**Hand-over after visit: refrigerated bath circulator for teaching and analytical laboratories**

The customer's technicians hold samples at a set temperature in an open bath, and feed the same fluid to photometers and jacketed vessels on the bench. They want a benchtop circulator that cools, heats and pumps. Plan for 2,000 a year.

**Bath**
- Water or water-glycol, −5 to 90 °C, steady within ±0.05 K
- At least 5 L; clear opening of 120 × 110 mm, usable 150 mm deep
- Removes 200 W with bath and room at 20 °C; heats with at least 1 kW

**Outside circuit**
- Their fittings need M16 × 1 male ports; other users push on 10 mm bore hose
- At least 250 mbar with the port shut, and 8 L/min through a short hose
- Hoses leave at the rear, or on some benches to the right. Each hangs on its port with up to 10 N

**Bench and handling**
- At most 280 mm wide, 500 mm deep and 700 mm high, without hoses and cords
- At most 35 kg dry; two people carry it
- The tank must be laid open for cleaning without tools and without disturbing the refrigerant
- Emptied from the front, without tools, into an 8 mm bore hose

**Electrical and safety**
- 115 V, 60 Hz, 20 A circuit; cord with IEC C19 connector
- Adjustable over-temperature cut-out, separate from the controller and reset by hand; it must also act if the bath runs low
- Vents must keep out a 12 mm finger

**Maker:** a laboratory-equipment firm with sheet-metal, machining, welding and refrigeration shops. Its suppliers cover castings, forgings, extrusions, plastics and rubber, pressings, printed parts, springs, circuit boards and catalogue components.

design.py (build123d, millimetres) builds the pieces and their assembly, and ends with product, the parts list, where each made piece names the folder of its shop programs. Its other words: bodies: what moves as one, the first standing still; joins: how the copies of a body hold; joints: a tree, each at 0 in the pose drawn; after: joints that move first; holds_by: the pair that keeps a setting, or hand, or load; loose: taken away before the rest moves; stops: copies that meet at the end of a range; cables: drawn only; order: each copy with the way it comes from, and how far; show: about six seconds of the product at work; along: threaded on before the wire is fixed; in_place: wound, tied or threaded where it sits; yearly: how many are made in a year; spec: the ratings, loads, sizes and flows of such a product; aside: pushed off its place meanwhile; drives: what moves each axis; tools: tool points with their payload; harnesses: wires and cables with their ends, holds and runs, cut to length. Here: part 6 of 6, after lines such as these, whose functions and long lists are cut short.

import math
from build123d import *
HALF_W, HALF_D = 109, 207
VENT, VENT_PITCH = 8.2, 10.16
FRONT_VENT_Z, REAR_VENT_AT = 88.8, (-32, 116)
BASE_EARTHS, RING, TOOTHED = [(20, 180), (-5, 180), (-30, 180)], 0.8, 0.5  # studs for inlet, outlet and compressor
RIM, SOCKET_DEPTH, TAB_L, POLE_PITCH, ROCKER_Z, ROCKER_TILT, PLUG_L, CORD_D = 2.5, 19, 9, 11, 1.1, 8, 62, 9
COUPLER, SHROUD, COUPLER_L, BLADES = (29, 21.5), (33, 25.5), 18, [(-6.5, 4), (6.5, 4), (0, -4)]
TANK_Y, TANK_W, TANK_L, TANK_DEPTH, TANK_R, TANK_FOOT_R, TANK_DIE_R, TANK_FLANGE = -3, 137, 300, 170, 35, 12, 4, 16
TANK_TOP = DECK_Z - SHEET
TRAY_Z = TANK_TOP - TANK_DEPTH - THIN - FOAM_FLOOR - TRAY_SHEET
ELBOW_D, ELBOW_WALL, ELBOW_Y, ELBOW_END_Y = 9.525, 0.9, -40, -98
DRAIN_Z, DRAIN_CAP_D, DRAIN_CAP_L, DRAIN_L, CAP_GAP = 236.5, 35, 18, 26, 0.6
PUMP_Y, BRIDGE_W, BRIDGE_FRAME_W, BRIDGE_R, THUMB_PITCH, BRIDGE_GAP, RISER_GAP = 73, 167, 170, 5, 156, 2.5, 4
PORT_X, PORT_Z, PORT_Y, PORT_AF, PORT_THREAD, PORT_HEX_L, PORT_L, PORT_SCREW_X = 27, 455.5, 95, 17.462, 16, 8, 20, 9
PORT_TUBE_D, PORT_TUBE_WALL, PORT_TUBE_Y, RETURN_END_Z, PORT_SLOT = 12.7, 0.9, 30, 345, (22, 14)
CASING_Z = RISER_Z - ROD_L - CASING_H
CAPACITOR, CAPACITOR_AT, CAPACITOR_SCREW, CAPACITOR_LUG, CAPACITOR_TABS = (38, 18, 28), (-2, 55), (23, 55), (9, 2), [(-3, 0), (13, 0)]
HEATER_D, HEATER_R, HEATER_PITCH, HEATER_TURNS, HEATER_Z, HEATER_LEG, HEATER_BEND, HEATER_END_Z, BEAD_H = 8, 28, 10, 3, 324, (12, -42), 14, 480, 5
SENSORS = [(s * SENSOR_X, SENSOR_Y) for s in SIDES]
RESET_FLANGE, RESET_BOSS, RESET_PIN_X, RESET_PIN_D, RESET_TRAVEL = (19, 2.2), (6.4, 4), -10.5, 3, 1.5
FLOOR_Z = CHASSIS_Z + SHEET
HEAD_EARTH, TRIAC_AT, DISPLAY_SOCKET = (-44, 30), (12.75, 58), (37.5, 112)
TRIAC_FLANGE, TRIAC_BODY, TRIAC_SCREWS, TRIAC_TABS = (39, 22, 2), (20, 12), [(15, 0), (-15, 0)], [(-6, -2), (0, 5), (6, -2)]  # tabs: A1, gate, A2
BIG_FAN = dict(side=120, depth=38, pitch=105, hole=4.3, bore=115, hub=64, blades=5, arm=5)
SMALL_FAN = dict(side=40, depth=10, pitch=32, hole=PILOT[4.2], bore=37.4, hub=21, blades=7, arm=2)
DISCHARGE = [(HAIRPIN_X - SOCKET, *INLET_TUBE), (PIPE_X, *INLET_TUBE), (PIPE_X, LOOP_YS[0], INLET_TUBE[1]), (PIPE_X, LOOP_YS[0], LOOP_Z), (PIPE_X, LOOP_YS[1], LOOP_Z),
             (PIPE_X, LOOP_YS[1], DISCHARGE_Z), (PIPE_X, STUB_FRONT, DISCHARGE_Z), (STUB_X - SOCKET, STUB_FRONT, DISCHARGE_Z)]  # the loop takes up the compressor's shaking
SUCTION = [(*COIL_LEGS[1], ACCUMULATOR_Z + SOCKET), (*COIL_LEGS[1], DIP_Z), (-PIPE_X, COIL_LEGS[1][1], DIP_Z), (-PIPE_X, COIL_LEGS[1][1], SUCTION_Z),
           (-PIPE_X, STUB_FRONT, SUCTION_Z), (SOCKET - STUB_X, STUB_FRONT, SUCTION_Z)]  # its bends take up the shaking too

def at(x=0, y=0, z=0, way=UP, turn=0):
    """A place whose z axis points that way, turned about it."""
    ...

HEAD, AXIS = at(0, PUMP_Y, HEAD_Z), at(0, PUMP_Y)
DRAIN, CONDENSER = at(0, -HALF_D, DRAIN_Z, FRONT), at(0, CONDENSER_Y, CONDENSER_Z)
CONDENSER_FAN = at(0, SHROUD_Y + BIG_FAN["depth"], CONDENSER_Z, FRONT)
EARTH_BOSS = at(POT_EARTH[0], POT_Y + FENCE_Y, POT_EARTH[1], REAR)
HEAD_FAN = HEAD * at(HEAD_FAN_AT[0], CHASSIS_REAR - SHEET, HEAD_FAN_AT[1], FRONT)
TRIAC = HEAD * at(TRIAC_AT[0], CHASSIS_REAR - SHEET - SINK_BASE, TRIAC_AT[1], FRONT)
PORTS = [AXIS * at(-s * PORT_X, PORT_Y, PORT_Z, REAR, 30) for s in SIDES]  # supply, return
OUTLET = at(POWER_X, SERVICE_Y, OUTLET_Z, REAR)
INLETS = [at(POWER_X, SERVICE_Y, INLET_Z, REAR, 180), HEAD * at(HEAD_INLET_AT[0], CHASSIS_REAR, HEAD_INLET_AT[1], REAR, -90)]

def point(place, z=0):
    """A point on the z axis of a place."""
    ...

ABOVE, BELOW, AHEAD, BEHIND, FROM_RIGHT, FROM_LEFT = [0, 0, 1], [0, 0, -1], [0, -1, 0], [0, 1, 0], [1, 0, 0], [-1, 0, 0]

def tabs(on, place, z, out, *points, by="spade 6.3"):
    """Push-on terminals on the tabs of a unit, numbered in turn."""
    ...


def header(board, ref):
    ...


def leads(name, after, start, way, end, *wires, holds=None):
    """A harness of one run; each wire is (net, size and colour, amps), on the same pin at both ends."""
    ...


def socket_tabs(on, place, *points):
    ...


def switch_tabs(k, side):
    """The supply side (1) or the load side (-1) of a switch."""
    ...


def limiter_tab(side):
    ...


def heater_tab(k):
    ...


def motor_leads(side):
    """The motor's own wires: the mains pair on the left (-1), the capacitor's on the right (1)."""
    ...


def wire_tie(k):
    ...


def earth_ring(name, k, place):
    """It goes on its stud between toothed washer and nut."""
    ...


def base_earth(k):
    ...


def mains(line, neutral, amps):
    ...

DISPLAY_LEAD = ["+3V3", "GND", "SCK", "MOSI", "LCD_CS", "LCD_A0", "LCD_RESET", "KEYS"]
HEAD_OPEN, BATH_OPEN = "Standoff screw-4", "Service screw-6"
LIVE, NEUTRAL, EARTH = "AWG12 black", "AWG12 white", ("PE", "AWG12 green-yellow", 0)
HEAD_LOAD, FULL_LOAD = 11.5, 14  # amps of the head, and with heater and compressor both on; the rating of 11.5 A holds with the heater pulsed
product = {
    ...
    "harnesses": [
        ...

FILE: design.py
        {"name": "Bath mains lead", "after": BATH_OPEN,
         "ends": {"switch": switch_tabs(1, -1), "board": header("Relay", "J1"), "outlet": socket_tabs("Power outlet-1", OUTLET, *BLADES[:2])},
         "runs": [["switch", 80, "board"], ["board", 62, "outlet"]],
         "wires": [["L", "switch.1", "board.4", LIVE, FULL_LOAD], ["N", "switch.2", "board.3", NEUTRAL, FULL_LOAD], ["L", "board.2", "outlet.1", LIVE, HEAD_LOAD], ["N", "board.1", "outlet.2", NEUTRAL, HEAD_LOAD]]},
        leads("Bath earth lead", BATH_OPEN, socket_tabs("Power inlet-1", INLETS[0], BLADES[2]), [140, [60, 146, 34], [30, 138, 26]], base_earth(1), EARTH),
        leads("Outlet earth lead", BATH_OPEN, socket_tabs("Power outlet-1", OUTLET, BLADES[2]), [135, "upper", 31, "lower", 148, [2, 168, 56], [-5, 142, 36]], base_earth(2), EARTH,
              holds={name: {"tie": "Service plate-1", "at": [REAR_VENT_AT[0] + 4 * VENT_PITCH, HALF_D - 2, REAR_VENT_AT[1] - rows * VENT_PITCH], "along": BELOW}
                     for name, rows in (("upper", 0.5), ("lower", 3.5))}),
        leads("Compressor earth lead", BATH_OPEN, {"on": "Compressor earth screw-1", "after": "Compressor earth washer-1", "by": "ring M4", "at": point(EARTH_BOSS, TOOTHED), "out": BELOW, "row": BEHIND},
              [75], base_earth(3), ("PE", "AWG18 green-yellow", 0)),
        leads("Condenser fan lead", BATH_OPEN, {"on": "Condenser fan frame-1", "by": "lead", "at": point(CONDENSER_FAN * at(40, BIG_FAN["side"] / 2), 2.5), "out": ABOVE},
              [148, [50, -70, 192], [66, -25, 198], "front", 112, "rear", 150], header("Relay", "J4"), ("N", "AWG18 white", 0.25), ("L_COOL", "AWG18 black", 0.25),
              holds={name: {"by": "tape", "on": "Tank tray-1", "at": [72, y, TRAY_Z - 2], "along": BEHIND} for name, y in (("front", 25), ("rear", 135))}),
        leads("Compressor lead", BATH_OPEN, {"on": "Start relay-1", "by": "lead", "at": [10, 130, 113], "out": ABOVE}, [150, [16, 146, 175]], header("Relay", "J3"),
              ("N", "AWG18 white", 2.2), ("L_COOL", "AWG18 black", 2.2)),
        leads("Head inlet lead", HEAD_OPEN, socket_tabs("Power inlet-2", INLETS[1], *BLADES[1::-1]), [65], switch_tabs(2, 1), *mains("L_IN", "N_IN", HEAD_LOAD)),
        leads("Head switch lead", HEAD_OPEN, switch_tabs(2, -1), [46], header("Control", "J1"), *mains("L", "N", HEAD_LOAD)),
        leads("Head earth lead", HEAD_OPEN, socket_tabs("Power inlet-2", INLETS[1], BLADES[2]), [80], earth_ring("Head earth", 1, HEAD * at(*HEAD_EARTH, FLOOR_Z)), EARTH),
        {"name": "Heater lead", "after": HEAD_OPEN,
         "ends": {"limiter": limiter_tab(-1), "board": header("Control", "J2"), "heater": heater_tab(1)}, "holds": wire_tie(1),
         "runs": [["limiter", 62, "board"], ["board", 70, "tie", 54, "heater"]],
         "wires": [["L_HEAT", "board.2", "limiter.1", "AWG14 silicone black", 10.4], ["HEAT", "heater.1", "board.1", "AWG14 silicone red", 10.4]]},
        leads("Heater feed", HEAD_OPEN, limiter_tab(1), [72, point(HEAD * at(-16, -58), 108), "tie", 50], heater_tab(2), ("L_SAFE", "AWG14 silicone black", 10.4), holds=wire_tie(2)),
        leads("Triac lead", HEAD_OPEN, {**tabs("Triac-1", TRIAC, TRIAC_BODY[1] + TAB_L, ABOVE, *TRIAC_TABS, by="flag 6.3"), "after": "Triac screw-2"}, [75], header("Control", "J3"),
              ("N", "AWG14 silicone white", 10.4), ("GATE", "AWG14 silicone yellow", 0.05), ("HEAT", "AWG14 silicone red", 10.4)),
        leads("Probe lead", HEAD_OPEN, {"on": "Temperature probe-1", "by": "lead", "at": point(AXIS * at(*SENSORS[0]), HEATER_END_Z), "out": ABOVE}, [130], header("Control", "J9"),
              ("RTD_FORCE", "AWG26 PTFE red", 0.001), ("RTD_SENSE", "AWG26 PTFE red", 0.001), ("RTD_RETURN", "AWG26 PTFE white", 0.001)),
        leads("Display lead", HEAD_OPEN, header("Display", "J1"), [55], header("Control", "J8"),
              *[(net, f"AWG28 {colour}", 0.05) for net, colour in zip(DISPLAY_LEAD, ("red", "black", "yellow", "green", "blue", "white", "grey", "brown"))]),
        leads("Pump lead", HEAD_OPEN, motor_leads(-1), [68], header("Control", "J4"), ("N", "AWG20 white", 0.6), ("PUMP", "AWG20 black", 0.6)),
        leads("Capacitor lead", HEAD_OPEN, motor_leads(1), [40], tabs("Run capacitor-1", HEAD * at(*CAPACITOR_AT, FLOOR_Z), CAPACITOR[2] + TAB_L, ABOVE, *CAPACITOR_TABS),
              ("PUMP", "AWG20 brown", 0.4), ("AUX", "AWG20 brown", 0.4)),
        leads("Head fan lead", HEAD_OPEN, {"on": "Head fan frame-1", "by": "lead", "at": point(HEAD_FAN * at(SMALL_FAN["side"] / 2, -8), 7), "out": FROM_RIGHT}, [65], header("Control", "J5"),
              ("+12V", "AWG26 red", 0.08), ("GND", "AWG26 black", 0.08)),
    ],
    "show": [
        {"move": {"bath switch": 16, "head switch": 16, "limiter": 100, "reset": RESET_TRAVEL}, "seconds": 1},
        {"move": {"reset": 0}, "seconds": 0.2},
        {"move": {"pump": 1440, "condenser fan": 1440, "head fan": 2880, "lid": 60}, "seconds": 2, "steady": True},
        {"move": {"pump": 2520, "condenser fan": 2520, "head fan": 5040, "lid": 0}, "seconds": 1.5, "steady": True},
        {"move": {"bath switch": 0, "head switch": 0}, "seconds": 0.5},
        {"move": {"drain": 540}, "seconds": 1.5},
    ],
    "spec": {
        "size": [220, None, 631],
        "grams": 27500,
        "volts": 115, "watts": 1320, "ip": 20, "range_c": [-10, 100], "rpm": 3200, "bar": 0.33,
        "hot": {"Heater-1": 130},  # the sheath in fluid at 100 C; its legs are unheated
        "meets": ["water", "glycol"],
        "wetted": ["Tank-1", "Evaporator-1", "Heater-1", "Pump casing-1", "Pump cover-1", "Impeller-1", "Pump shaft-1", "Supply tube-1", "Return tube-1", "Drain elbow-1", "Hose bead-1", "Drain hose-1", "Drain body-1", "Drain plug-1"],
        "mates": [[f"Port nipple-{k}", "M16x1", point(place, PORT_L), BEHIND] for k, place in zip((1, 2), PORTS)],
        "loads": [{"in": "Hairpin-1", "bar": 20.7}, {"in": "Evaporator-1", "bar": 10.3}, {"on": "Tank-1", "newtons": 60, "way": BELOW}],
        "flows": [
            {"of": "water", "bar": 0.33, "in": [7, PUMP_Y, CASING_Z - 1], "out": [PORT_X, PUMP_Y + PORT_TUBE_Y, RETURN_END_Z + 2], "bore": 4},
            {"of": "water", "bar": 0.02, "in": [0, ELBOW_Y, TANK_TOP - TANK_DEPTH - 2], "out": point(DRAIN, DRAIN_L - 2), "open": {"drain": 540}, "shut": {"drain": 0}},
            {"of": "R134a", "bar": 11.8, "in": list(DISCHARGE[-1]), "out": list(SUCTION[-1])},
        ],
    },
}
